Our panel-machine customers want to drill dowel holes in both edges of a board without turning it round. I'd like us to make a double-ended horizontal drilling spindle unit that hangs under their drill bank, about 1,200 a year at €220 or less to make. We're a machining shop: there's no money for casting dies, and we have no gear-cutting machine.

The bank's drive gear has a 6 mm hexagon bore and turns at 5,820 rpm, anticlockwise from above. The bits should run at that speed too. Our unit moves up and down 50 mm and the gear stays put. With the unit up, the gear's underside is 192 mm above the carrier's M8 bolts, with 80 mm free above that face. Keep at least 15 mm of hexagon engaged throughout. The carrier has two M8 bolts 43 mm apart, passing through our unit square to the bits, and two M6 screws 66 apart and 4 higher, all centred on the gear. The neighbouring heads leave 33 mm between them. Keep the unit under 100 mm long without bits, under 900 g, and no more than 20 mm below the bit centre line.

Bits have 10 mm flatted shanks 20 long; shops stock both hands. They get changed on the machine with one hand tool. The biggest takes 1.5 N m and 250 N of feed, with one end cutting at a time. Everyday 8 mm bits take 0.6 N m and 100 N, and I want 5,000 cutting hours on those. Expect chips, fine dust and 35 °C shops. Maintenance sees it every 500 hours and won't take it off the machine.

# The design

**What the bank and the bits demand**

The largest bit takes 1.5 N m at 5,820 rpm, which is 914 W. I size the drive for 2.1 N m, 1.4 times that. Feed is 250 N from either end, never both. The tightest limit is the 33 mm gap between neighbouring heads, so the housing is 32 mm thick and everything else has to fit inside that.

**Layout**

1. **One spindle runs right through, with a socket at each end.** The alternative is two half spindles driven by one gear, which would let both ends use the same hand of bit. Each half needs about 14.5 mm for its gear, 10 mm for bearings and 20 mm for the socket. That is 44.5 of the 50 mm available, so each half would hang on one short bearing group. A through spindle has bearing pairs centred 39 mm apart. It needs a left-hand bit on the right and a right-hand bit on the left, and shops stock both.

2. **A 1:1 spiral bevel pair turns the corner.** Both gears have 16 teeth of module 1.5. Straight teeth would be simpler, but the 30° spiral adds about 0.7 of a tooth pitch of overlap (5 × tan 30° / (π × 1.28)), for smoother running. The price is end thrust. At 1.5 N m the tooth force is 1,500 / 10.2 = 147 N, and about 0.7 of it, 104 N, acts along the drive shaft. A right-hand driving gear turning anticlockwise is pushed up, out of mesh.

3. **The driven teeth are cut on the spindle.** A separate gear would have to pass a 17 mm nose, but the tooth roots at the small end are only 13.9 mm across. Its bore would cut through the teeth.

4. **The drive shaft runs in a screw-in neck.** With its bearings in the block, the gear, key and screw would have to be fitted inside the 26 mm spindle bore. In a neck, shaft, bearings and gear are built and measured on the bench.

**Fitting bearings into 32 mm**

5. **Spindle bearings are 17 × 26 × 5, two at each end.** A normal 17 × 35 × 10 bearing is wider than the gap, and a 30 mm one would leave 1 mm of housing. The 26 mm size leaves 3 mm at the seats and 2 mm at the M28 × 1 end threads. Both gears are trimmed to 25.4 mm to pass their 26 mm bores.

6. **Feed goes to the far end.** A bit pushes the spindle's far shoulder against its bearing pair, then through shim and end ring into the housing. The ring has about 3.75 mm of full thread. Tightening to 10 N m adds about 10,000 / (0.2 × 28) = 1,790 N, so (1,790 + 250) / (π × 27 × 3.75 / 2) gives 13 MPa.

7. **The neck holds two pairs of 10 × 22 × 6 bearings.** A cap clamps their outer rings and a spacer against a lip in the sleeve. The sleeve ends 1 mm below the cap's floor, so the cap presses on the bearings.

8. **Seals rub only where they must.** The two outer faces of each spindle pair have lips, against chips and gear grease. The neck bearings have non-contact seals, to limit heat. Gaps of 0.2 to 0.3 mm at the cap and end rings hold back coarse chips.

**Reaching the bank's gear**

9. **The shaft ends 249 mm above the housing, with flats 69.5 mm long.** With the unit up, the gear's underside is 180 mm above the housing and the full flats start at 179.5. With it down, about 18 mm of full hexagon remains engaged. The hexagon is 5.96 mm across flats, to slide; at 1.5 N m its torsion is 5.3 × 1,500 / 5.96³ = 38 MPa.

**Holding a bit**

10. **Each socket is 10 mm H7, 20 deep, with one M5 set screw on the flat.** A collet would need a nut outside the nose. The screw needs only a 2.5 mm hex key, and sits 1.5 mm clear of the end ring.

**Setting the mesh without costly tolerances**

11. **Three shims and a spacer are ground to measured sizes.** The neck shim sets the driving gear and the left ring shim the spindle; the right one sets spindle end play. The cost aim decides this: shims range from 0.8 to 1.45 mm, so long dimensions need no extreme accuracy. It also favours bought deep-groove bearings.

**Making 1,200 a year**

- Housing: 6061-T6 aluminium, milled from bar because dies are ruled out. It weighs about 0.18 kg; in steel it would be 0.52 kg and the unit over 1 kg. One through bore carries both spindle seats. A hot-surface sign is engraved in each end and filled with black paint.
- Sleeve, cap and end rings: C45, turned and blackened, with thread reliefs.
- Drive shaft: 42CrMo4, turned, milled, induction hardened and ground, with reliefs at the collar.
- Spindle and driving gear: 31CrMoV9, turned, with teeth cut on a five-axis mill, then nitrided. There is no quench to distort the flanks. The spindle's middle is 12.5 mm, below the tooth roots, to clear the cutter.
- Spacer and washer: C45, turned.
- Shims: spring steel strip, laser-cut and ground.
- Bought: eight bearings, 3 × 3 × 8 key, M4 gear screw, two M5 set screws, grease nipple and M4 grease plug.

**Assembly**

1. Drive the nipple into the housing.
2. Press two bearings over each nose, open faces together, and slide the spindle in.
3. Fit ring shims and end rings; tighten to 10 N m.
4. Press the lower pair onto the shaft, add the spacer, then press on the upper pair.
5. Lower the shaft into the sleeve and fit the cap with thread lock at 3.5 N m.
6. Fit key, driving gear, washer and screw from below.
7. Measure the neck, grind its shim, and try backlash and tooth contact dry.
8. Tighten the end rings to 10 N m with thread lock, grease the teeth through the neck bore, then tighten the neck to 20 N m, also with thread lock.
9. Fit the grease plug and set screws.

**Check against the brief**

- 33 mm gap: met, 32 mm with the bolts in. On a plain face the M8 socket heads would stand 8 mm outside it where only 1 mm is left, so counterbores 9 mm deep, in the face away from the carrier, take the heads whole. The bolts' length must suit the 23 mm of housing left under them.
- Length under 100 mm: met, 89 mm over the noses.
- 20 mm below centre line: met, 16 mm; nipple and plug are sunk.
- Under 900 g: met, about 720 g.
- Carrier holes: met, 43 and 66 mm apart, 4 mm between rows.
- 15 mm of hexagon: met, about 18 mm with the unit down. With it up, the gear stops only 0.5 mm short of where the flats run out, so the machine's upper stop must be set with care. Length tolerances alone can use that up, so the flats must also start lower before release; the 8.5 mm round below them has about 4 mm to spare.
- 80 mm above the gear's underside: met, 69 mm used.
- Bits at bank speed: met, 16 to 16 teeth.
- 10 × 20 shanks, one hand tool: met.
- 1.5 N m and 250 N: to be tested. The hexagon and ring threads have ample margin: 53 MPa at 2.1 N m, even doubled for the notch at the run-out, against some 300 MPa torsional fatigue strength, and 13 MPa against about 140 MPa shear yield in the aluminium; tooth-root stress is estimated at 220 MPa at 2.1 N m.
- 5,000 hours with 8 mm bits: to be tested; the estimate for the spindle bearings is 19,000.
- 35 °C and dust: to be tested. The estimated rise of 47 K gives 82 °C, against 100 °C for the seals. Noses and housing may be nearly as hot, enough to burn a hand changing a bit. So the housing has a hot-surface sign over each nose, and the manual calls for heat-proof gloves or a wait until the unit has cooled.
- 500-hour service on the machine: access met, with nipple and plug in the underside; the grease interval is to be tested.
- €220: not costed. Milling from bar, bought bearings and ground shims serve it, but bought-part prices and the machine and fitter's time for 1,200 a year must be added up before release.

Weak spots I accept:

- Spindle bearings may last only about 1,700 cutting hours at a constant 2.1 N m and 250 N.
- The long shaft stands unprotected until it enters the bank's gear; a 100 N knock on its tip gives 6,950 / (0.104 × 5.96³) = 316 MPa where the flats start.
- The rim round the neck shim's seat is only 1.1 mm thick, and 0.6 mm at its chamfered top.
- The grease plug reaches into the spindle bore, so it must come out before the spindle.
- Every unit needs a fitter's time for measuring and grinding.

design.py (build123d, millimetres) builds the pieces and their assembly, and ends with product, the parts list, where each made piece names the folder of its shop programs. Its other words: bodies: what moves as one, the first standing still; joins: how the copies of a body hold; joints: a tree, each at 0 in the pose drawn; couples: gears, screws, belts and cables; order: each copy with the way it comes from, and how far; show: about six seconds of the product at work; stands: false if it is held, hung or bolted down; mounted: what a wall, door or bench holds; comes_out: pulls right out; part_of: the larger machine; carries: the load of its use; yearly: how many are made in a year; spec: the ratings, loads, sizes and flows of such a product; tolerances: datums, sizes and fits that matter, by piece.

FILE: design.py
"""Double-ended horizontal drilling spindle unit for the drill bank of a panel machine."""
from math import acos, asin, atan, copysign, cos, log, pi, radians, sin, sqrt, tan

from build123d import *


# Housing
LENGTH, THICK, HEIGHT = 88, 32, 51
BODY_L, BAR_H, AXIS_Z = 70, 18.5, 16
BREAK, EDGE, CORNER = 0.3, 0.5, 1.2  # chamfers
BOLT_D, BOLT_SINK, BOLT_PITCH, BOLT_Z = 8.5, 9.5, 43, 39  # for M8 bolts
BOLT_HEAD_D, BOLT_HEAD_SINK = 15, 9  # counterbores in the rear face take socket heads 13 x 8 whole
SIGN_R, SIGN_Z, SIGN_LINE, SIGN_DEPTH = 9, 39.5, 0.8, 0.3  # hot-surface sign in each end, over the nose
FIX_M, FIX_SINK, FIX_PITCH, FIX_Z = 6, 7, 66, 43
FIX_TAP, FIX_DRILL = 12, 16  # depths
NIPPLE_X, NIPPLE_Y, NIPPLE_DEPTH = 10, 11, 9  # in the underside, feeding the spindle's teeth
PLUG_X, PLUG_Y, PLUG_M, PLUG_L = -10, 10, 4, 8  # in the underside, a countersunk screw shuts the outlet for old grease
PLUG_SINK, PLUG_TAP, PLUG_DRILL = 9.2, 10, 12
M4_PITCH, M5_PITCH, M6_PITCH, FINE = 0.7, 0.8, 1, 1  # ISO 261; ring and neck threads are fine
RING_M, RING_TAP, RING_CORE, NECK_M, NECK_TAP, NECK_DEPTH = 28, 8, 9.5, 27, 10, 32
SHIM_SEAT_D, SHIM_SINK = 29.8, 0.7  # centres the neck shim

# Bought parts: ISO 15 bearings (bore, outside, width), a DIN 6885 key, a DIN 3405 grease nipple
# Each shaft runs in two pairs, bought matched in tandem, which sit against its shoulders and are set against each other
IN_BORE, IN_OD, IN_W = 10, 22, 6  # 6900-2RZ/C3: under the cap, with seals that do not rub
OUT_BORE, OUT_OD, OUT_W = 17, 26, 5  # 6803-RS/C3: each pair has a lip seal on both outer faces, against chips and gear grease
IN_SEAT, OUT_SEAT = IN_BORE + 0.004, OUT_BORE + 0.005  # journals, at the middle of k5
PASS = 0.03  # lets a bearing slide along a shaft to its journal
KEY_W, KEY_L, KEY_SHAFT, KEY_HUB = 3, 8, 1.8, 1.4
NIPPLE_D, NIPPLE_L, NIPPLE_HEAD_D, NIPPLE_HEAD_H, NIPPLE_TIGHT = 5, 6, 7, 1.5, 0.04
NIPPLE_SEAT_D, NIPPLE_SINK = NIPPLE_HEAD_D + 0.2, NIPPLE_HEAD_H + 0.1
HEAD = 2.24  # ISO 10642 head, in screw diameters

# Spiral bevel pair, 1:1, driven anticlockwise seen from above; lengths along a gear are taken from the cones' apex
MODULE, TEETH, FACE, PRESSURE, SPIRAL, BACKLASH = 1.5, 16, 5, 20, 30, 0.09
# The flanks are finished to ISO 17485 grade 7, polished, then nitrided: with no quench they keep their form
# The teeth run true to bore or journals within 0.02, and the apex lies within 0.03 of its place from boss or shoulder
CROWNING, TIP_RELIEF = 0.012, 0.015  # ease each flank at toe, heel and tip
ADDENDUM, DEDENDUM = 0.8 * MODULE, 1.1 * MODULE
GEAR_OD, GEAR_BORE, HUB_D, MOUNT, RECESS_D, RECESS = 25.4, 10, 18, 21, 12.4, 11.5
BOSS_D, BOSS_H = 12.5, 0.5  # the hub bears on the inner ring alone
PITCH_D = MODULE * TEETH
CONE = PITCH_D / sqrt(2)
TOE, TIP_SLOPE = (CONE - FACE) / sqrt(2), (CONE - ADDENDUM) / (CONE + ADDENDUM)
RIM = [(GEAR_OD, GEAR_OD / 2 * TIP_SLOPE), (GEAR_OD, PITCH_D - GEAR_OD / 2)]
SEAT_D = GEAR_BORE - 0.02  # slip fit in the driving gear
SHAFT_SHORT, SLEEVE_SHORT = 0.5, 1  # shaft and sleeve stop short of the faces that are clamped
KEY_AT = MOUNT - BREAK - KEY_L / 2
WASHER_D, WASHER_T, WASHER_HOLE, WASHER_SINK = 12, 3, 4.5, 9
SHIM_T = 1  # each shim is ground to the measured size, from 0.8 to 1.45, within 0.01
NECK_SHIM, RING_SHIM = (NECK_M + 0.2, SHIM_SEAT_D - 0.2), (23, OUT_OD - 0.2)  # bore and outside

# Neck; heights are taken from the housing's top face
NECK_D, FLANGE_H, FLATS, FLATS_TURN = 30, 8, 28, -22
WAIST_D, WAIST_TOP = 25, 18
CAP_Z, CAP_H, CAP_ROUND = 20, 11, 2
CAP_TOP, CAP_HOLE = 4, 10.4
LIP_D, LIP_T, SPIGOT_THREAD, PILOT_D = 19.5, 1.5, 7.5, NECK_M - FINE - 0.01
APEX, FLANGE_Z = AXIS_Z - HEIGHT, SHIM_T - SHIM_SINK
LOWER, UPPER = APEX + MOUNT, CAP_Z + CAP_H - CAP_TOP - 2 * IN_W  # undersides of the bearing pairs
COLLAR = LOWER + 2 * IN_W  # the shaft's collar and the spacer reach from here to the upper pair
SLEEVE_FOOT, SLEEVE_TOP = LOWER - LIP_T, UPPER + 2 * IN_W - SLEEVE_SHORT
SPACER_OD, SPACER_L = IN_OD - 0.1, UPPER - COLLAR
THREAD_RELIEF, THREAD_ROOT, LEAD_IN = 2, 1.5, 0.7  # width and undersize of thread reliefs, thread chamfers
CAP_FLOOR, CAP_RELIEF_D = CAP_H - CAP_TOP, NECK_M + 0.3
CLEAR = 0.5  # keeps the cap off the bearing's seal

# Drive shaft; heights are taken from the housing's top face
ROUND_TOP, STEP_D, SHAFT_TOP = 173, 8.5, 249
PASS_D, JOURNAL_TOP = IN_BORE - PASS, CAP_Z + CAP_FLOOR + CLEAR
HEX, HEX_L, HEX_RUNOUT, TOP_EDGE = 6 - 0.04, 69.5, 3, 1.4  # slides in the drill bank's 6 mm hexagon bore
COLLAR_D, CENTRE_L = 12, 2.5
FOOT_M, FOOT_SCREW_L, FOOT_TAP, FOOT_DRILL = 4, 12, 11, 14
FOOT_CENTRE_D, FOOT_CLEAR_D, FOOT_CLEAR_L = 5.8, 4.3, 2.2  # a 60 degree centre clear of the thread, after DIN 332 D
SHAFT_FOOT = APEX + RECESS + SHAFT_SHORT
RELIEF_W, RELIEF = 1.5, 0.2  # grinding reliefs

# Spindle and end rings; lengths are taken from the middle of the unit
NOSE_D, NOSE_END, NOSE_EDGE = OUT_BORE - PASS, 44.5, 1
SOCKET_D, SOCKET_L = 10, 20  # 10 H7 for flatted 10 x 20 dowel-drill shanks
BIT_M, BIT_SCREW_L, BIT_SCREW_AT = 5, 4, 40  # the screw is as long as the wall allows
BIT_SCREWS = [Location((OUT_BORE / 2, 0, side * BIT_SCREW_AT), (0, 90, 0)) for side in (1, -1)]
SHOULDER, SHOULDER_D, SHOULDER_W, MIDDLE_D, MIDDLE_R = 14.5, 19.5, 2, 12.5, 0.5
JOURNAL_END, SOCKET_FLOOR = SHOULDER + 2 * OUT_W, NOSE_END - SOCKET_L
RING_D, RING_FLANGE, RING_BORE = 30, 1, OUT_BORE + 0.5
RING_THREAD, RING_RELIEF = 6, 1.5  # from the flange; the tap goes two pitches deeper
RING_SEAT = BODY_L / 2 - JOURNAL_END - SHIM_T
RING_L = RING_SEAT + RING_FLANGE
PIN_D, PIN_DEPTH, PIN_TURN = 2.2, 2.4, 45  # for a tubular key with 2 mm pins that goes over the nose
PIN_CIRCLE = 23  # leaves a wall to the ring's thread relief

UP = (Align.CENTER, Align.CENTER, Align.MIN)
DOWN = (Align.CENTER, Align.CENTER, Align.MAX)


def section(*corners):
    """Half section of a turned piece from (diameter, z) corners; a third number chamfers that corner."""
    with BuildSketch(Plane.XZ) as half:
        Polygon(*[(d / 2, z) for d, z, *_ in corners], align=None)
        for d, z, *size in corners:
            if size:
                chamfer(half.vertices().sort_by_distance((d / 2, z))[0], size[0])
    return half.sketch


def point(d):
    """Height of a 118 degree drill point."""
    return d / 2 / tan(radians(59))


def drilled(d, depth):
    """A blind hole from z = 0 down."""
    with BuildPart() as hole:
        revolve(section((0, 0), (d, 0), (d, -depth), (0, -depth - point(d))), Axis.Z)
    return hole.part


def tapped(m, pitch, tap, drill):
    """A blind tapped hole from z = 0 down."""
    with BuildPart() as hole:
        add(drilled(m - pitch, drill))
        Cylinder(m / 2, tap, align=DOWN)
    return hole.part


def make_housing():
    front, rear, top = Plane.XZ.offset(THICK / 2), Plane((0, THICK / 2, 0), (-1, 0, 0), (0, 1, 0)), Plane.XY.offset(HEIGHT)
    core = RING_M - FINE
    with BuildPart() as housing:
        with BuildSketch(Plane.XZ):
            Rectangle(BODY_L, HEIGHT, align=(Align.CENTER, Align.MIN))
            with Locations((0, HEIGHT - BAR_H / 2)):
                Rectangle(LENGTH, BAR_H)
            chamfer(vertices().group_by(Axis.X)[0] + vertices().group_by(Axis.X)[-1] + vertices().group_by(Axis.Y)[0], EDGE)
        extrude(amount=THICK / 2, both=True)
        chamfer(housing.edges().filter_by(Plane.XZ), EDGE)
        with BuildSketch(top):
            Rectangle(LENGTH, THICK)
            chamfer(vertices(), CORNER)
        extrude(amount=-HEIGHT, mode=Mode.INTERSECT)
        # Spindle bore: both bearing seats in line, a ring thread and a lead-in at each end
        for side in (1, -1):
            with Locations(Plane((side * BODY_L / 2, 0, AXIS_Z), z_dir=(side, 0, 0))):
                Cylinder(OUT_OD / 2, BODY_L / 2, align=DOWN, mode=Mode.SUBTRACT)
                Cylinder(core / 2, RING_CORE, align=DOWN, mode=Mode.SUBTRACT)
                Cylinder(RING_M / 2, RING_TAP, align=DOWN, mode=Mode.SUBTRACT)
                with Locations((0, 0, -RING_CORE)):
                    Cone(OUT_OD / 2, core / 2, (core - OUT_OD) / 2, align=DOWN, mode=Mode.SUBTRACT)
        with Locations(top):
            CounterBoreHole((NECK_M - FINE) / 2, NECK_M / 2, NECK_TAP, NECK_DEPTH)
            Cylinder(SHIM_SEAT_D / 2, SHIM_SINK, align=DOWN, mode=Mode.SUBTRACT)
        # Mounting holes
        for face in (front, rear.offset(-BOLT_HEAD_SINK)):
            with Locations(face), Locations((0, BOLT_Z)), GridLocations(BOLT_PITCH, 0, 2, 1):
                CounterSinkHole(BOLT_D / 2, BOLT_SINK / 2, THICK / 2, 90)
        with Locations(rear), Locations((0, BOLT_Z)), GridLocations(BOLT_PITCH, 0, 2, 1):
            Cylinder(BOLT_HEAD_D / 2, BOLT_HEAD_SINK, align=DOWN, mode=Mode.SUBTRACT)
        with Locations(front), Locations((0, FIX_Z)), GridLocations(FIX_PITCH, 0, 2, 1):
            add(tapped(FIX_M, M6_PITCH, FIX_TAP, FIX_DRILL), mode=Mode.SUBTRACT)
            CounterSinkHole(FIX_M / 2, FIX_SINK / 2, FIX_TAP, 90)
        # Grease inlet and outlet
        with Locations(Plane((NIPPLE_X, NIPPLE_Y, 0), z_dir=(0, 0, -1))):
            add(drilled(NIPPLE_D, NIPPLE_DEPTH), mode=Mode.SUBTRACT)
            Cylinder(NIPPLE_SEAT_D / 2, NIPPLE_SINK, align=DOWN, mode=Mode.SUBTRACT)
        with Locations(Plane((PLUG_X, PLUG_Y, 0), z_dir=(0, 0, -1))):
            add(tapped(PLUG_M, M4_PITCH, PLUG_TAP, PLUG_DRILL), mode=Mode.SUBTRACT)
            CounterSinkHole(PLUG_M / 2, PLUG_SINK / 2, PLUG_TAP, 90)
        # Hot-surface signs: a triangle round three waves over a bar
        wave = [(0.3 * sin(radians(a)), a / 120 - 1.2) for a in range(0, 361, 45)]
        for side in (1, -1):
            with BuildSketch(Plane((side * LENGTH / 2, 0, SIGN_Z), (0, side, 0), (side, 0, 0))):
                for r, mode in ((SIGN_R, Mode.ADD), (SIGN_R - 2 * SIGN_LINE, Mode.SUBTRACT)):
                    Polygon((0, r), (-r * sin(radians(60)), -r / 2), (r * sin(radians(60)), -r / 2), align=None, mode=mode)
                with Locations((0, -2.4)):
                    Rectangle(7, SIGN_LINE)
                with GridLocations(1.8, 0, 3, 1):
                    Polygon(*[(x + SIGN_LINE / 2, y) for x, y in wave], *[(x - SIGN_LINE / 2, y) for x, y in wave[::-1]], align=None)
            extrude(amount=-SIGN_DEPTH, mode=Mode.SUBTRACT)
    return housing.part


def make_neck_sleeve():
    neck, relief = NECK_M - THREAD_ROOT, FLANGE_Z - THREAD_RELIEF
    with BuildPart() as sleeve:
        revolve(section(
            (LIP_D, SLEEVE_FOOT), (PILOT_D, SLEEVE_FOOT, EDGE), (PILOT_D, -SPIGOT_THREAD - EDGE), (NECK_M, -SPIGOT_THREAD),
            (NECK_M, relief), (neck, relief), (neck, FLANGE_Z), (NECK_D, FLANGE_Z, BREAK), (NECK_D, FLANGE_H, EDGE),
            (WAIST_D, FLANGE_H), (WAIST_D, WAIST_TOP), (NECK_M, WAIST_TOP, LEAD_IN), (NECK_M, SLEEVE_TOP, LEAD_IN),
            (IN_OD, SLEEVE_TOP, BREAK), (IN_OD, LOWER), (LIP_D, LOWER)), Axis.Z)
        with GridLocations(FLATS + NECK_D, 0, 2, 1):
            Box(NECK_D, NECK_D, FLANGE_H, align=UP, mode=Mode.SUBTRACT)
    return sleeve.part


def make_neck_cap():
    """Clamps the outer rings and their spacer on the sleeve's lip."""
    with BuildPart() as cap:
        revolve(section(
            (NECK_M, 0), (NECK_D, 0, BREAK), (NECK_D, CAP_H), (CAP_HOLE, CAP_H), (CAP_HOLE, CAP_FLOOR + CLEAR),
            (LIP_D, CAP_FLOOR + CLEAR), (LIP_D, CAP_FLOOR), (CAP_RELIEF_D, CAP_FLOOR), (CAP_RELIEF_D, CAP_FLOOR - THREAD_RELIEF),
            (NECK_M, CAP_FLOOR - THREAD_RELIEF)), Axis.Z)
        fillet(cap.edges().group_by(Axis.Z)[-1].filter_by(GeomType.CIRCLE).sort_by(SortBy.RADIUS)[-1], CAP_ROUND)
        with Locations((0, 0, CAP_H)), PolarLocations(PIN_CIRCLE / 2, 2):
            add(drilled(PIN_D, PIN_DEPTH), mode=Mode.SUBTRACT)  # for a pin spanner
    return cap.part


def make_ring(bore, outside, width):
    with BuildPart() as ring:
        Cylinder(outside / 2, width, align=UP)
        Hole(bore / 2)
    return ring.part


def make_bearing_spacer():
    """Ground to the shaft's collar less the bearings' measured play, for 0.01 to 0.02 of end play under the tight cap."""
    return make_ring(LIP_D, SPACER_OD, SPACER_L)


def make_neck_shim():
    """Under the sleeve's flange: sets the driving gear's mesh, from the flange-to-gear length of the finished neck."""
    return make_ring(*NECK_SHIM, SHIM_T)


def make_ring_shim():
    """Behind each end ring: the left one sets the spindle's mesh, the right one then leaves 0.01 to 0.02 of end play."""
    return make_ring(*RING_SHIM, SHIM_T)


def make_key():
    """Lies along z, on the floor of a keyway that opens toward +x."""
    with BuildPart() as key:
        with BuildSketch(Plane.YZ.offset(GEAR_BORE / 2 - KEY_SHAFT)):
            SlotOverall(KEY_L, KEY_W, rotation=90)
        extrude(amount=KEY_W)
    return key.part


def make_drive_shaft():
    under, cone = IN_BORE - 2 * RELIEF, (FOOT_CENTRE_D - FOOT_CLEAR_D) / 2 / tan(radians(30))
    with BuildPart() as shaft:
        revolve(section(
            (0, SHAFT_FOOT + FOOT_CLEAR_L), (FOOT_CLEAR_D, SHAFT_FOOT + FOOT_CLEAR_L), (FOOT_CLEAR_D, SHAFT_FOOT + cone),
            (FOOT_CENTRE_D, SHAFT_FOOT), (SEAT_D, SHAFT_FOOT, BREAK), (SEAT_D, LOWER), (IN_SEAT, LOWER),
            (IN_SEAT, COLLAR - RELIEF_W), (under, COLLAR - RELIEF_W), (under, COLLAR), (COLLAR_D, COLLAR), (COLLAR_D, UPPER),
            (under, UPPER), (under, UPPER + RELIEF_W), (IN_SEAT, UPPER + RELIEF_W), (IN_SEAT, JOURNAL_TOP), (PASS_D, JOURNAL_TOP),
            (PASS_D, ROUND_TOP, EDGE), (STEP_D, ROUND_TOP), (STEP_D, SHAFT_TOP, TOP_EDGE),
            (2 * CENTRE_L * tan(radians(30)), SHAFT_TOP), (0, SHAFT_TOP - CENTRE_L)), Axis.Z)
        with BuildPart(mode=Mode.PRIVATE) as flat:
            with BuildSketch(Plane.XZ), Locations((HEX / 2 + HEX_RUNOUT, SHAFT_TOP)):
                SlotCenterToCenter(2 * HEX_L, 2 * HEX_RUNOUT, rotation=90)
            extrude(amount=STEP_D / 2, both=True)
        with PolarLocations(0, 6, 30):
            add(flat.part, mode=Mode.SUBTRACT)
        with Locations((0, 0, APEX + KEY_AT)):
            add(make_key(), mode=Mode.SUBTRACT)
        with Locations(Location((0, 0, SHAFT_FOOT), (180, 0, 0))):
            add(tapped(FOOT_M, M4_PITCH, FOOT_TAP, FOOT_DRILL), mode=Mode.SUBTRACT)
    return shaft.part


def gear_blank(bore, back):
    """Corners of the driving gear's half section: recess, toe cone, tip cone, back cone, hub, boss."""
    tip, hub = 2 * TOE / (1 + TIP_SLOPE), MOUNT - BOSS_H
    return [(bore, RECESS), (RECESS_D, RECESS), (RECESS_D, 2 * TOE - RECESS_D / 2), (2 * tip, 2 * TOE - tip), *RIM,
            (HUB_D, PITCH_D - HUB_D / 2), (HUB_D, hub), (BOSS_D, hub), (BOSS_D, back), (bore, back)]


def tooth_gap(hand):
    """One gap: crowned spherical involute flanks and a round root, on a spiral of constant angle."""
    pitch = radians(45)
    base = asin(sin(pitch) * cos(atan(tan(radians(PRESSURE)) / cos(radians(SPIRAL)))))
    root = pitch - atan(DEDENDUM / CONE)

    def involute(cone):
        return acos(cos(cone) / cos(base)) / sin(base) - acos(tan(base) / tan(cone))

    def half_gap(cone):
        return (pi * MODULE + BACKLASH) / 2 / PITCH_D + involute(cone) - involute(pitch)

    def spot(z, cone, across):
        along, middle = z / cos(cone), CONE - FACE / 2
        ease = CROWNING * (2 * (along - middle) / FACE) ** 2 + TIP_RELIEF * (max(cone - pitch, 0) * CONE / ADDENDUM) ** 2
        turn = across + (across and copysign(ease / z / tan(cone), across)) + hand * tan(radians(SPIRAL)) / sin(pitch) * log(along / middle)
        return z * tan(cone) * cos(turn), z * tan(cone) * sin(turn)

    flank = [(radians(a), half_gap(radians(a))) for a in (41.5, 42.5, 44, 45.5, 47, 49, 51)]
    start, width = flank[0]
    side = [(start - (start - root) * cos(radians(a)), width * sin(radians(a))) for a in (30, 60)] + flank
    outline = [(cone, -across) for cone, across in side[::-1]] + [(root, 0)] + side
    with BuildPart() as gap:
        for z in (7.5, 8.5, 9.5, 11, 12.5, 14):
            with BuildSketch(Plane.XY.offset(z)):
                with BuildLine():
                    curve = Spline(*[spot(z, *place) for place in outline])
                    Line(curve @ 1, curve @ 0)
                make_face()
        loft()
    return gap.part


def make_driving_gear():
    with BuildPart() as gear:
        revolve(section(*gear_blank(GEAR_BORE, MOUNT)), Axis.Z)
        with PolarLocations(0, TEETH):
            add(tooth_gap(1), mode=Mode.SUBTRACT)  # right-hand spiral
        Box(GEAR_BORE / 2 + KEY_HUB, KEY_W, MOUNT, align=(Align.MIN, Align.CENTER, Align.MIN), mode=Mode.SUBTRACT)
    return gear.part


def make_gear_washer():
    with BuildPart() as washer:
        Cylinder(WASHER_D / 2, WASHER_T, align=DOWN)
        CounterSinkHole(WASHER_HOLE / 2, WASHER_SINK / 2, counter_sink_angle=90)
    return washer.part


def nose(side):
    """Corners of one end of the spindle, from the bearing shoulder round to the floor of the bit socket."""
    under, wide = OUT_BORE - 2 * RELIEF, SOCKET_D + 2 * RELIEF
    corners = [(SHOULDER_D, SHOULDER), (under, SHOULDER), (under, SHOULDER + RELIEF_W), (OUT_SEAT, SHOULDER + RELIEF_W), (OUT_SEAT, JOURNAL_END),
               (NOSE_D, JOURNAL_END), (NOSE_D, NOSE_END, NOSE_EDGE), (SOCKET_D, NOSE_END, BREAK), (SOCKET_D, SOCKET_FLOOR + RELIEF_W),
               (wide, SOCKET_FLOOR + RELIEF_W), (wide, SOCKET_FLOOR), (0, SOCKET_FLOOR)]
    return [(d, side * z, *size) for d, z, *size in corners]


def make_spindle():
    """One piece with the driven gear, which could not pass a nose; the right socket takes a left-hand bit, the left a right-hand one."""
    back, collar = PITCH_D - SHOULDER_D / 2, SHOULDER_W - SHOULDER
    with BuildPart() as spindle:
        revolve(section((0, TOE), (2 * TOE / TIP_SLOPE, TOE), *RIM, (SHOULDER_D, back), (0, back)), Axis.Z)
        with PolarLocations(0, TEETH):
            add(tooth_gap(-1), mode=Mode.SUBTRACT)  # left-hand spiral
        revolve(section(*nose(-1)[::-1], (SHOULDER_D, collar), (MIDDLE_D, collar), (MIDDLE_D, back), (SHOULDER_D, back), *nose(1)), Axis.Z)
        fillet(spindle.edges().filter_by(GeomType.CIRCLE).filter_by(lambda edge: abs(edge.radius - MIDDLE_D / 2) < 0.01), MIDDLE_R)
        with Locations(*BIT_SCREWS):
            Hole(BIT_M / 2, OUT_BORE / 2)
    return spindle.part


def make_end_ring():
    """Its flange is drawn tight on the housing; its inner face backs the outer rings through a shim."""
    neck, start, end = RING_M - THREAD_ROOT, RING_SEAT - RING_THREAD, RING_SEAT - RING_RELIEF
    with BuildPart() as ring:
        revolve(section(
            (RING_BORE, 0), (neck, 0), (neck, start), (RING_M, start + THREAD_ROOT / 2), (RING_M, end), (neck, end), (neck, RING_SEAT),
            (RING_D, RING_SEAT), (RING_D, RING_L, EDGE), (RING_BORE, RING_L)), Axis.Z)
        with Locations((0, 0, RING_L)), PolarLocations(PIN_CIRCLE / 2, 4, PIN_TURN):
            add(drilled(PIN_D, PIN_DEPTH), mode=Mode.SUBTRACT)
    return ring.part


def make_bearing(bore, outside, width):
    """Inner and outer ring."""
    land = bore + 0.32 * (outside - bore)
    inside = land + 0.5  # balls and seals close this gap, and the seals lie under the faces
    with BuildPart() as outer:
        revolve(section((inside, 0), (outside, 0, BREAK), (outside, width, BREAK), (inside, width)), Axis.Z)
    return make_ring(bore, land, width), outer.part


def make_nipple():
    shank = NIPPLE_D + NIPPLE_TIGHT
    with BuildPart() as nipple:
        revolve(section((0, -NIPPLE_L), (shank, -NIPPLE_L, EDGE), (shank, -NIPPLE_HEAD_H), (NIPPLE_HEAD_D, -NIPPLE_HEAD_H),
                        (NIPPLE_HEAD_D, 0, BREAK), (NIPPLE_D, 0), (0, -NIPPLE_HEAD_H)), Axis.Z)
    return nipple.part


def make_screw(m, length, key, head=None):
    """A socket set screw, or with a head a countersunk socket screw; z = 0 is its top."""
    top = [(m, -(head - m) / 2), (head, 0)] if head else [(m, 0)]
    with BuildPart() as screw:
        revolve(section((0, -length), (m, -length, 0.12 * m), *top, (0, 0)), Axis.Z)
        with BuildSketch():
            RegularPolygon(key / 2, 6, major_radius=False)
        extrude(amount=-2, mode=Mode.SUBTRACT)
    return screw.part


# Places: the two gears stand half a tooth apart
TOOTH = 360 / TEETH
NECK, MIDDLE = Pos(0, 0, HEIGHT), Pos(0, 0, AXIS_Z)
INPUT = Rot(0, 0, 2 * TOOTH)
RIGHT, LEFT = MIDDLE * Rot(0, 90, 0), MIDDLE * Rot(0, 90, 0) * Rot(180, 0, 0)
SPINDLE = RIGHT * Rot(0, 0, 1.5 * TOOTH)
WASHER = MIDDLE * Location((0, 0, RECESS - WASHER_T), (180, 0, 0))
NIPPLE = Location((NIPPLE_X, NIPPLE_Y, NIPPLE_SINK - NIPPLE_HEAD_H), (180, 0, 0))
PLUG = Location((PLUG_X, PLUG_Y, (PLUG_SINK - HEAD * PLUG_M) / 2), (180, 0, 0))
IN_PLACES = [NECK * Pos(0, 0, z) for z in (LOWER + IN_W, LOWER, UPPER, UPPER + IN_W)]
OUT_PLACES = [end * Pos(0, 0, x) for end in (RIGHT, LEFT) for x in (SHOULDER, SHOULDER + OUT_W)]

if __name__ == "__main__":
    in_inner, in_outer = make_bearing(IN_BORE, IN_OD, IN_W)
    out_inner, out_outer = make_bearing(OUT_BORE, OUT_OD, OUT_W)
    end_ring, ring_shim, bit_screw = make_end_ring(), make_ring_shim(), make_screw(BIT_M, BIT_SCREW_L, 2.5)
    assembly = Compound(children=[
        Location() * make_housing(),  # Housing-1
        NECK * Pos(0, 0, -SHIM_SINK) * make_neck_shim(),  # Neck shim-1
        NECK * Rot(0, 0, FLATS_TURN) * make_neck_sleeve(),  # Neck sleeve-1
        NECK * Pos(0, 0, CAP_Z) * make_neck_cap(),  # Neck cap-1
        NECK * Pos(0, 0, COLLAR) * make_bearing_spacer(),  # Bearing spacer-1
        *[place * in_inner for place in IN_PLACES],  # Input bearing inner
        *[place * in_outer for place in IN_PLACES],  # Input bearing outer
        NECK * INPUT * make_drive_shaft(),  # Drive shaft-1
        MIDDLE * INPUT * make_driving_gear(),  # Driving gear-1
        MIDDLE * INPUT * Pos(0, 0, KEY_AT) * make_key(),  # Key-1
        WASHER * make_gear_washer(),  # Gear washer-1
        WASHER * make_screw(FOOT_M, FOOT_SCREW_L, 2.5, HEAD * FOOT_M),  # Gear screw, thread lock-1
        SPINDLE * make_spindle(),  # Spindle-1
        *[place * out_inner for place in OUT_PLACES],  # Spindle bearing inner
        *[place * out_outer for place in OUT_PLACES],  # Spindle bearing outer
        *[end * Pos(0, 0, JOURNAL_END) * ring_shim for end in (RIGHT, LEFT)],  # Ring shim
        *[end * Pos(0, 0, JOURNAL_END + SHIM_T) * end_ring for end in (RIGHT, LEFT)],  # End ring, thread lock
        *[SPINDLE * place * bit_screw for place in BIT_SCREWS],  # Bit screw
        NIPPLE * make_nipple(),  # Grease nipple-1
        PLUG * make_screw(PLUG_M, PLUG_L, 2.5, HEAD * PLUG_M),  # Grease plug, thread lock-1
    ])


def made(folder, material, finish, *threads):
    return {"folder": folder, "material": material, "finish": finish, "threads": list(threads)}


def thread(male, m, start, end):
    return {"male": male, "d": m, "pitch": FINE, "from": start, "to": end}


def fit(d, at, size, position=None):
    return {"d": d, "at": at, "size": size, "ra": 0.8, **({"position": position} if position else {})}


def level(at, within):
    return {"at": at, "place": within}


def put(*copies, way=None, travel=None, **more):
    return {"put": list(copies), **({"from": way, "travel": travel} if way else {}), **more}


def bearing(name, n):
    return f"{name} bearing inner-{n}", f"{name} bearing outer-{n}"


ABOVE, BELOW, FROM_RIGHT, FROM_LEFT = [0, 0, 1], [0, 0, -1], [1, 0, 0], [-1, 0, 0]
KEY_WAY, SCREW_WAY = list(Plane(INPUT).x_dir), list(Plane(SPINDLE).x_dir)
INPUT_RINGS, SPINDLE_RINGS = [[bearing(name, n)[0] for n in (1, 2, 3, 4)] for name in ("Input", "Spindle")]
TORQUE, DRILLING, THRUST = 2.1, 1.5, 250  # rating and largest bit in N m; peak feed force in N, only while a bit cuts
product = {
    "name": "Double-ended horizontal drilling spindle unit",
    "yearly": 1200,
    "part_of": "drill bank of a CNC panel boring machine",
    "stands": False,
    "mounted": ["Housing-1"],
    "pieces": {
        "Housing": made("housing", "aluminium 6061-T6", "aluminium", thread(False, NECK_M, [0, 0, HEIGHT - SHIM_SINK], [0, 0, HEIGHT - NECK_TAP]),
                        *[thread(False, RING_M, [s * BODY_L / 2, 0, AXIS_Z], [s * (BODY_L / 2 - RING_TAP), 0, AXIS_Z]) for s in (1, -1)]),
        "Neck sleeve": made("neck_sleeve", "steel C45", "blackened steel", thread(True, NECK_M, [0, 0, FLANGE_Z - THREAD_RELIEF], [0, 0, -SPIGOT_THREAD]),
                            thread(True, NECK_M, [0, 0, WAIST_TOP], [0, 0, SLEEVE_TOP])),
        "Neck cap": made("neck_cap", "steel C45", "blackened steel", thread(False, NECK_M, [0, 0, 0], [0, 0, CAP_FLOOR - THREAD_RELIEF])),
        "Bearing spacer": made("bearing_spacer", "steel C45", "steel"),
        "Drive shaft": made("drive_shaft", "alloy steel 42CrMo4", "polished steel"),
        "Neck shim": made("neck_shim", "spring steel", "steel"),
        "Ring shim": made("ring_shim", "spring steel", "steel"),
        "Driving gear": made("driving_gear", "nitriding steel 31CrMoV9", "steel"),
        "Gear washer": made("gear_washer", "steel C45", "steel"),
        "Spindle": made("spindle", "nitriding steel 31CrMoV9", "steel"),
        "End ring, thread lock": made("end_ring", "steel C45", "blackened steel",
                                      thread(True, RING_M, [0, 0, RING_SEAT - RING_THREAD], [0, 0, RING_SEAT - RING_RELIEF])),
        "Input bearing inner": {"bought": "BEARING 6900-2RZ/C3"},
        "Input bearing outer": {"bought": "BEARING 6900-2RZ/C3"},
        "Spindle bearing inner": {"bought": "BEARING 6803-RS/C3"},
        "Spindle bearing outer": {"bought": "BEARING 6803-RS/C3"},
        "Key": {"bought": "parallel key DIN 6885 A 3x3x8", "material": "steel C45", "finish": "steel"},
        "Grease nipple": {"bought": "drive-in funnel grease nipple DIN 3405 5 mm", "material": "free-cutting steel 11SMnPb30", "finish": "zinc steel"},
        "Gear screw, thread lock": {"bought": "ISO10642 M4x12"},
        "Bit screw": {"bought": "ISO4026 M5x4"},
        "Grease plug, thread lock": {"bought": "ISO10642 M4x8"},
    },
    "bodies": {
        "housing": ["Housing-1"],
        "input": ["Drive shaft-1", *INPUT_RINGS, "Key-1", "Driving gear-1", "Gear washer-1", "Gear screw, thread lock-1"],
        "spindle": ["Spindle-1", *SPINDLE_RINGS],
        "right screw": ["Bit screw-1"],
        "left screw": ["Bit screw-2"],
    },
    "joins": [
        *[[ring, "Drive shaft-1", "press"] for ring in INPUT_RINGS], *[[ring, "Spindle-1", "press"] for ring in SPINDLE_RINGS],
        ["Grease nipple-1", "Housing-1", "press"],
    ],
    "joints": [
        {"name": "drive", "type": "hinge", "on": "housing", "moves": "input", "at": [0, 0, HEIGHT], "axis": ABOVE},
        {"name": "spindle", "type": "hinge", "on": "housing", "moves": "spindle", "at": [0, 0, AXIS_Z], "axis": FROM_LEFT},
        *[{"name": f"{side} clamp", "type": "screw", "on": "spindle", "moves": f"{side} screw", "at": [x, 0, AXIS_Z], "axis": SCREW_WAY,
           "pitch": M5_PITCH, "range": [-225, 1980], "comes_out": True} for side, x in (("right", BIT_SCREW_AT), ("left", -BIT_SCREW_AT))],
    ],
    "couples": [{"follows": "spindle", "drive": "drive", "ratio": 1, "between": ["Spindle-1", "Driving gear-1"]}],
    "order": [
        # Shims are ground from measured sizes, and backlash and contact are tried dry before thread lock goes on
        put("Housing-1"),
        put("Grease nipple-1", way=BELOW, travel=10),
        {"group": "spindle", "steps": [
            put("Spindle-1"),
            *[put(*bearing("Spindle", n), way=FROM_RIGHT if n < 3 else FROM_LEFT, travel=35) for n in (1, 2, 3, 4)]]},  # open faces together
        put("@spindle", way=FROM_RIGHT, travel=90),
        put("Ring shim-2", way=FROM_LEFT, travel=25),
        put("End ring, thread lock-2", way=FROM_LEFT, travel=25),  # 10 N m
        put("Ring shim-1", way=FROM_RIGHT, travel=25),
        put("End ring, thread lock-1", way=FROM_RIGHT, travel=25),  # 10 N m; then 4 g of EP2 grease on the teeth, through the neck bore
        {"group": "shaft", "steps": [
            put("Drive shaft-1"),
            *[put(*bearing("Input", n), way=BELOW, travel=25) for n in (1, 2)],
            put("Bearing spacer-1", way=ABOVE, travel=255),
            *[put(*bearing("Input", n), way=ABOVE, travel=240) for n in (3, 4)]]},
        {"group": "neck", "steps": [
            put("Neck sleeve-1"),
            put("@shaft", way=ABOVE, travel=60),
            put("Neck cap-1", way=ABOVE, travel=230),  # thread lock, 3.5 N m
            put("Key-1", path=[[2 * v for v in KEY_WAY], [0, 0, -15]]),
            put("Driving gear-1", way=BELOW, travel=15),
            put("Gear washer-1", way=BELOW, travel=10),
            put("Gear screw, thread lock-1", way=BELOW, travel=15)]},
        put("Neck shim-1", way=ABOVE, travel=5),
        # The sleeve screws in at pitch 1 round the free shaft, with thread lock and 20 N m; the lead is the shaft's, as its teeth enter mesh
        put("@neck", path=[[0, 0, 6], [0, 0, 30]], lead=160, at=[0, 0, HEIGHT]),
        put("Grease plug, thread lock-1", way=BELOW, travel=15),  # low strength; it comes out when the grease is changed or the spindle is removed
        put("Bit screw-1", "Bit screw-2", way=SCREW_WAY, travel=10),
    ],
    "show": [
        {"move": {"left clamp": 720, "right clamp": 720}, "seconds": 1}, {"move": {"left clamp": -120, "right clamp": -120}, "seconds": 1},
        {"move": {"drive": 1440}, "seconds": 4, "steady": True}],
    "tolerances": {
        "Housing": {"general": "ISO 2768-mK", "datums": [[0, -THICK / 2, BOLT_Z], [BOLT_PITCH / 2, 0, HEIGHT], [LENGTH / 2, THICK / 2 - 3, FIX_Z]],
                    "features": [fit(OUT_OD, [SHOULDER + OUT_W, 0, AXIS_Z], "H6", 0.03), fit(NECK_M - FINE, [0, 0, HEIGHT + LOWER], "H7", 0.03),
                                 level([0, NECK_M / 2 + 1, HEIGHT - SHIM_SINK], 0.03),
                                 *[level([s * BODY_L / 2, 0, AXIS_Z - RING_M / 2 - 0.5], 0.04) for s in (1, -1)]]},
        "Neck sleeve": {"datums": [[0, NECK_D / 2 - 1, FLANGE_Z], [PILOT_D / 2, 0, LOWER]],
                        "features": [fit(IN_OD, [0, 0, UPPER], "H7", 0.03), fit(PILOT_D, [0, 0, LOWER], "h6"), level([IN_OD / 2 - 0.5, 0, LOWER], 0.04)]},
        "Drive shaft": {"datums": [[COLLAR_D / 2 - 0.5, 0, COLLAR], [-IN_SEAT / 2, 0, LOWER + IN_W]],
                        "features": [*[fit(IN_SEAT, [0, 0, z + 3], "js5") for z in (LOWER, UPPER)], fit(SEAT_D, [-SEAT_D / 2, 0, APEX + KEY_AT], "js5", 0.01),
                                     level([COLLAR_D / 2 - 0.5, 0, UPPER], 0.04)]},
        "Driving gear": {"datums": [[0.5 - BOSS_D / 2, 0, MOUNT], [-GEAR_BORE / 2, 0, KEY_AT]],
                         "features": [fit(GEAR_BORE, [0, 0, KEY_AT], "H6")]},
        "Spindle": {"datums": [[SHOULDER_D / 2 - 0.5, 0, SHOULDER], [-OUT_SEAT / 2, 0, SHOULDER + OUT_W]],
                    "features": [*[fit(OUT_SEAT, [0, 0, s * (SHOULDER + OUT_W)], "js5", 0.01) for s in (1, -1)],
                                 *[fit(SOCKET_D, [0, 0, s * (SOCKET_FLOOR + 5)], "H7", 0.02) for s in (1, -1)],
                                 level([SHOULDER_D / 2 - 0.5, 0, -SHOULDER], 0.04)]},
        "End ring, thread lock": {"datums": [[RING_D / 2 - 0.5, 0, RING_SEAT]], "features": [level([RING_SHIM[1] / 2 - 0.5, 0, 0], 0.03)]},
    },
    "carries": [{"on": ["Spindle-1"], "newtons": THRUST, "way": FROM_LEFT}],
    "spec": {
        "size": [2 * NOSE_END, THICK, HEIGHT + SHAFT_TOP], "grams": 720, "rpm": 5820,
        "mates": [*[["Spindle-1", "dowel drill socket 10 x 20", [s * NOSE_END, 0, AXIS_Z], [s, 0, 0]] for s in (1, -1)],
                  ["Drive shaft-1", "hexagon 6"], ["Housing-1", f"holes {BOLT_PITCH}"], ["Housing-1", f"M{FIX_M}"]],
        "work": [{"drive": "drive", "by": "motor", "out": "spindle", "travel": 360, "newtons": 1000 * DRILLING, "rated": 1000 * TORQUE}],
        "loads": [{"joint": "drive", "newton_metres": TORQUE}, {"on": "Spindle-1", "newtons": THRUST, "way": FROM_RIGHT}],
    },
}
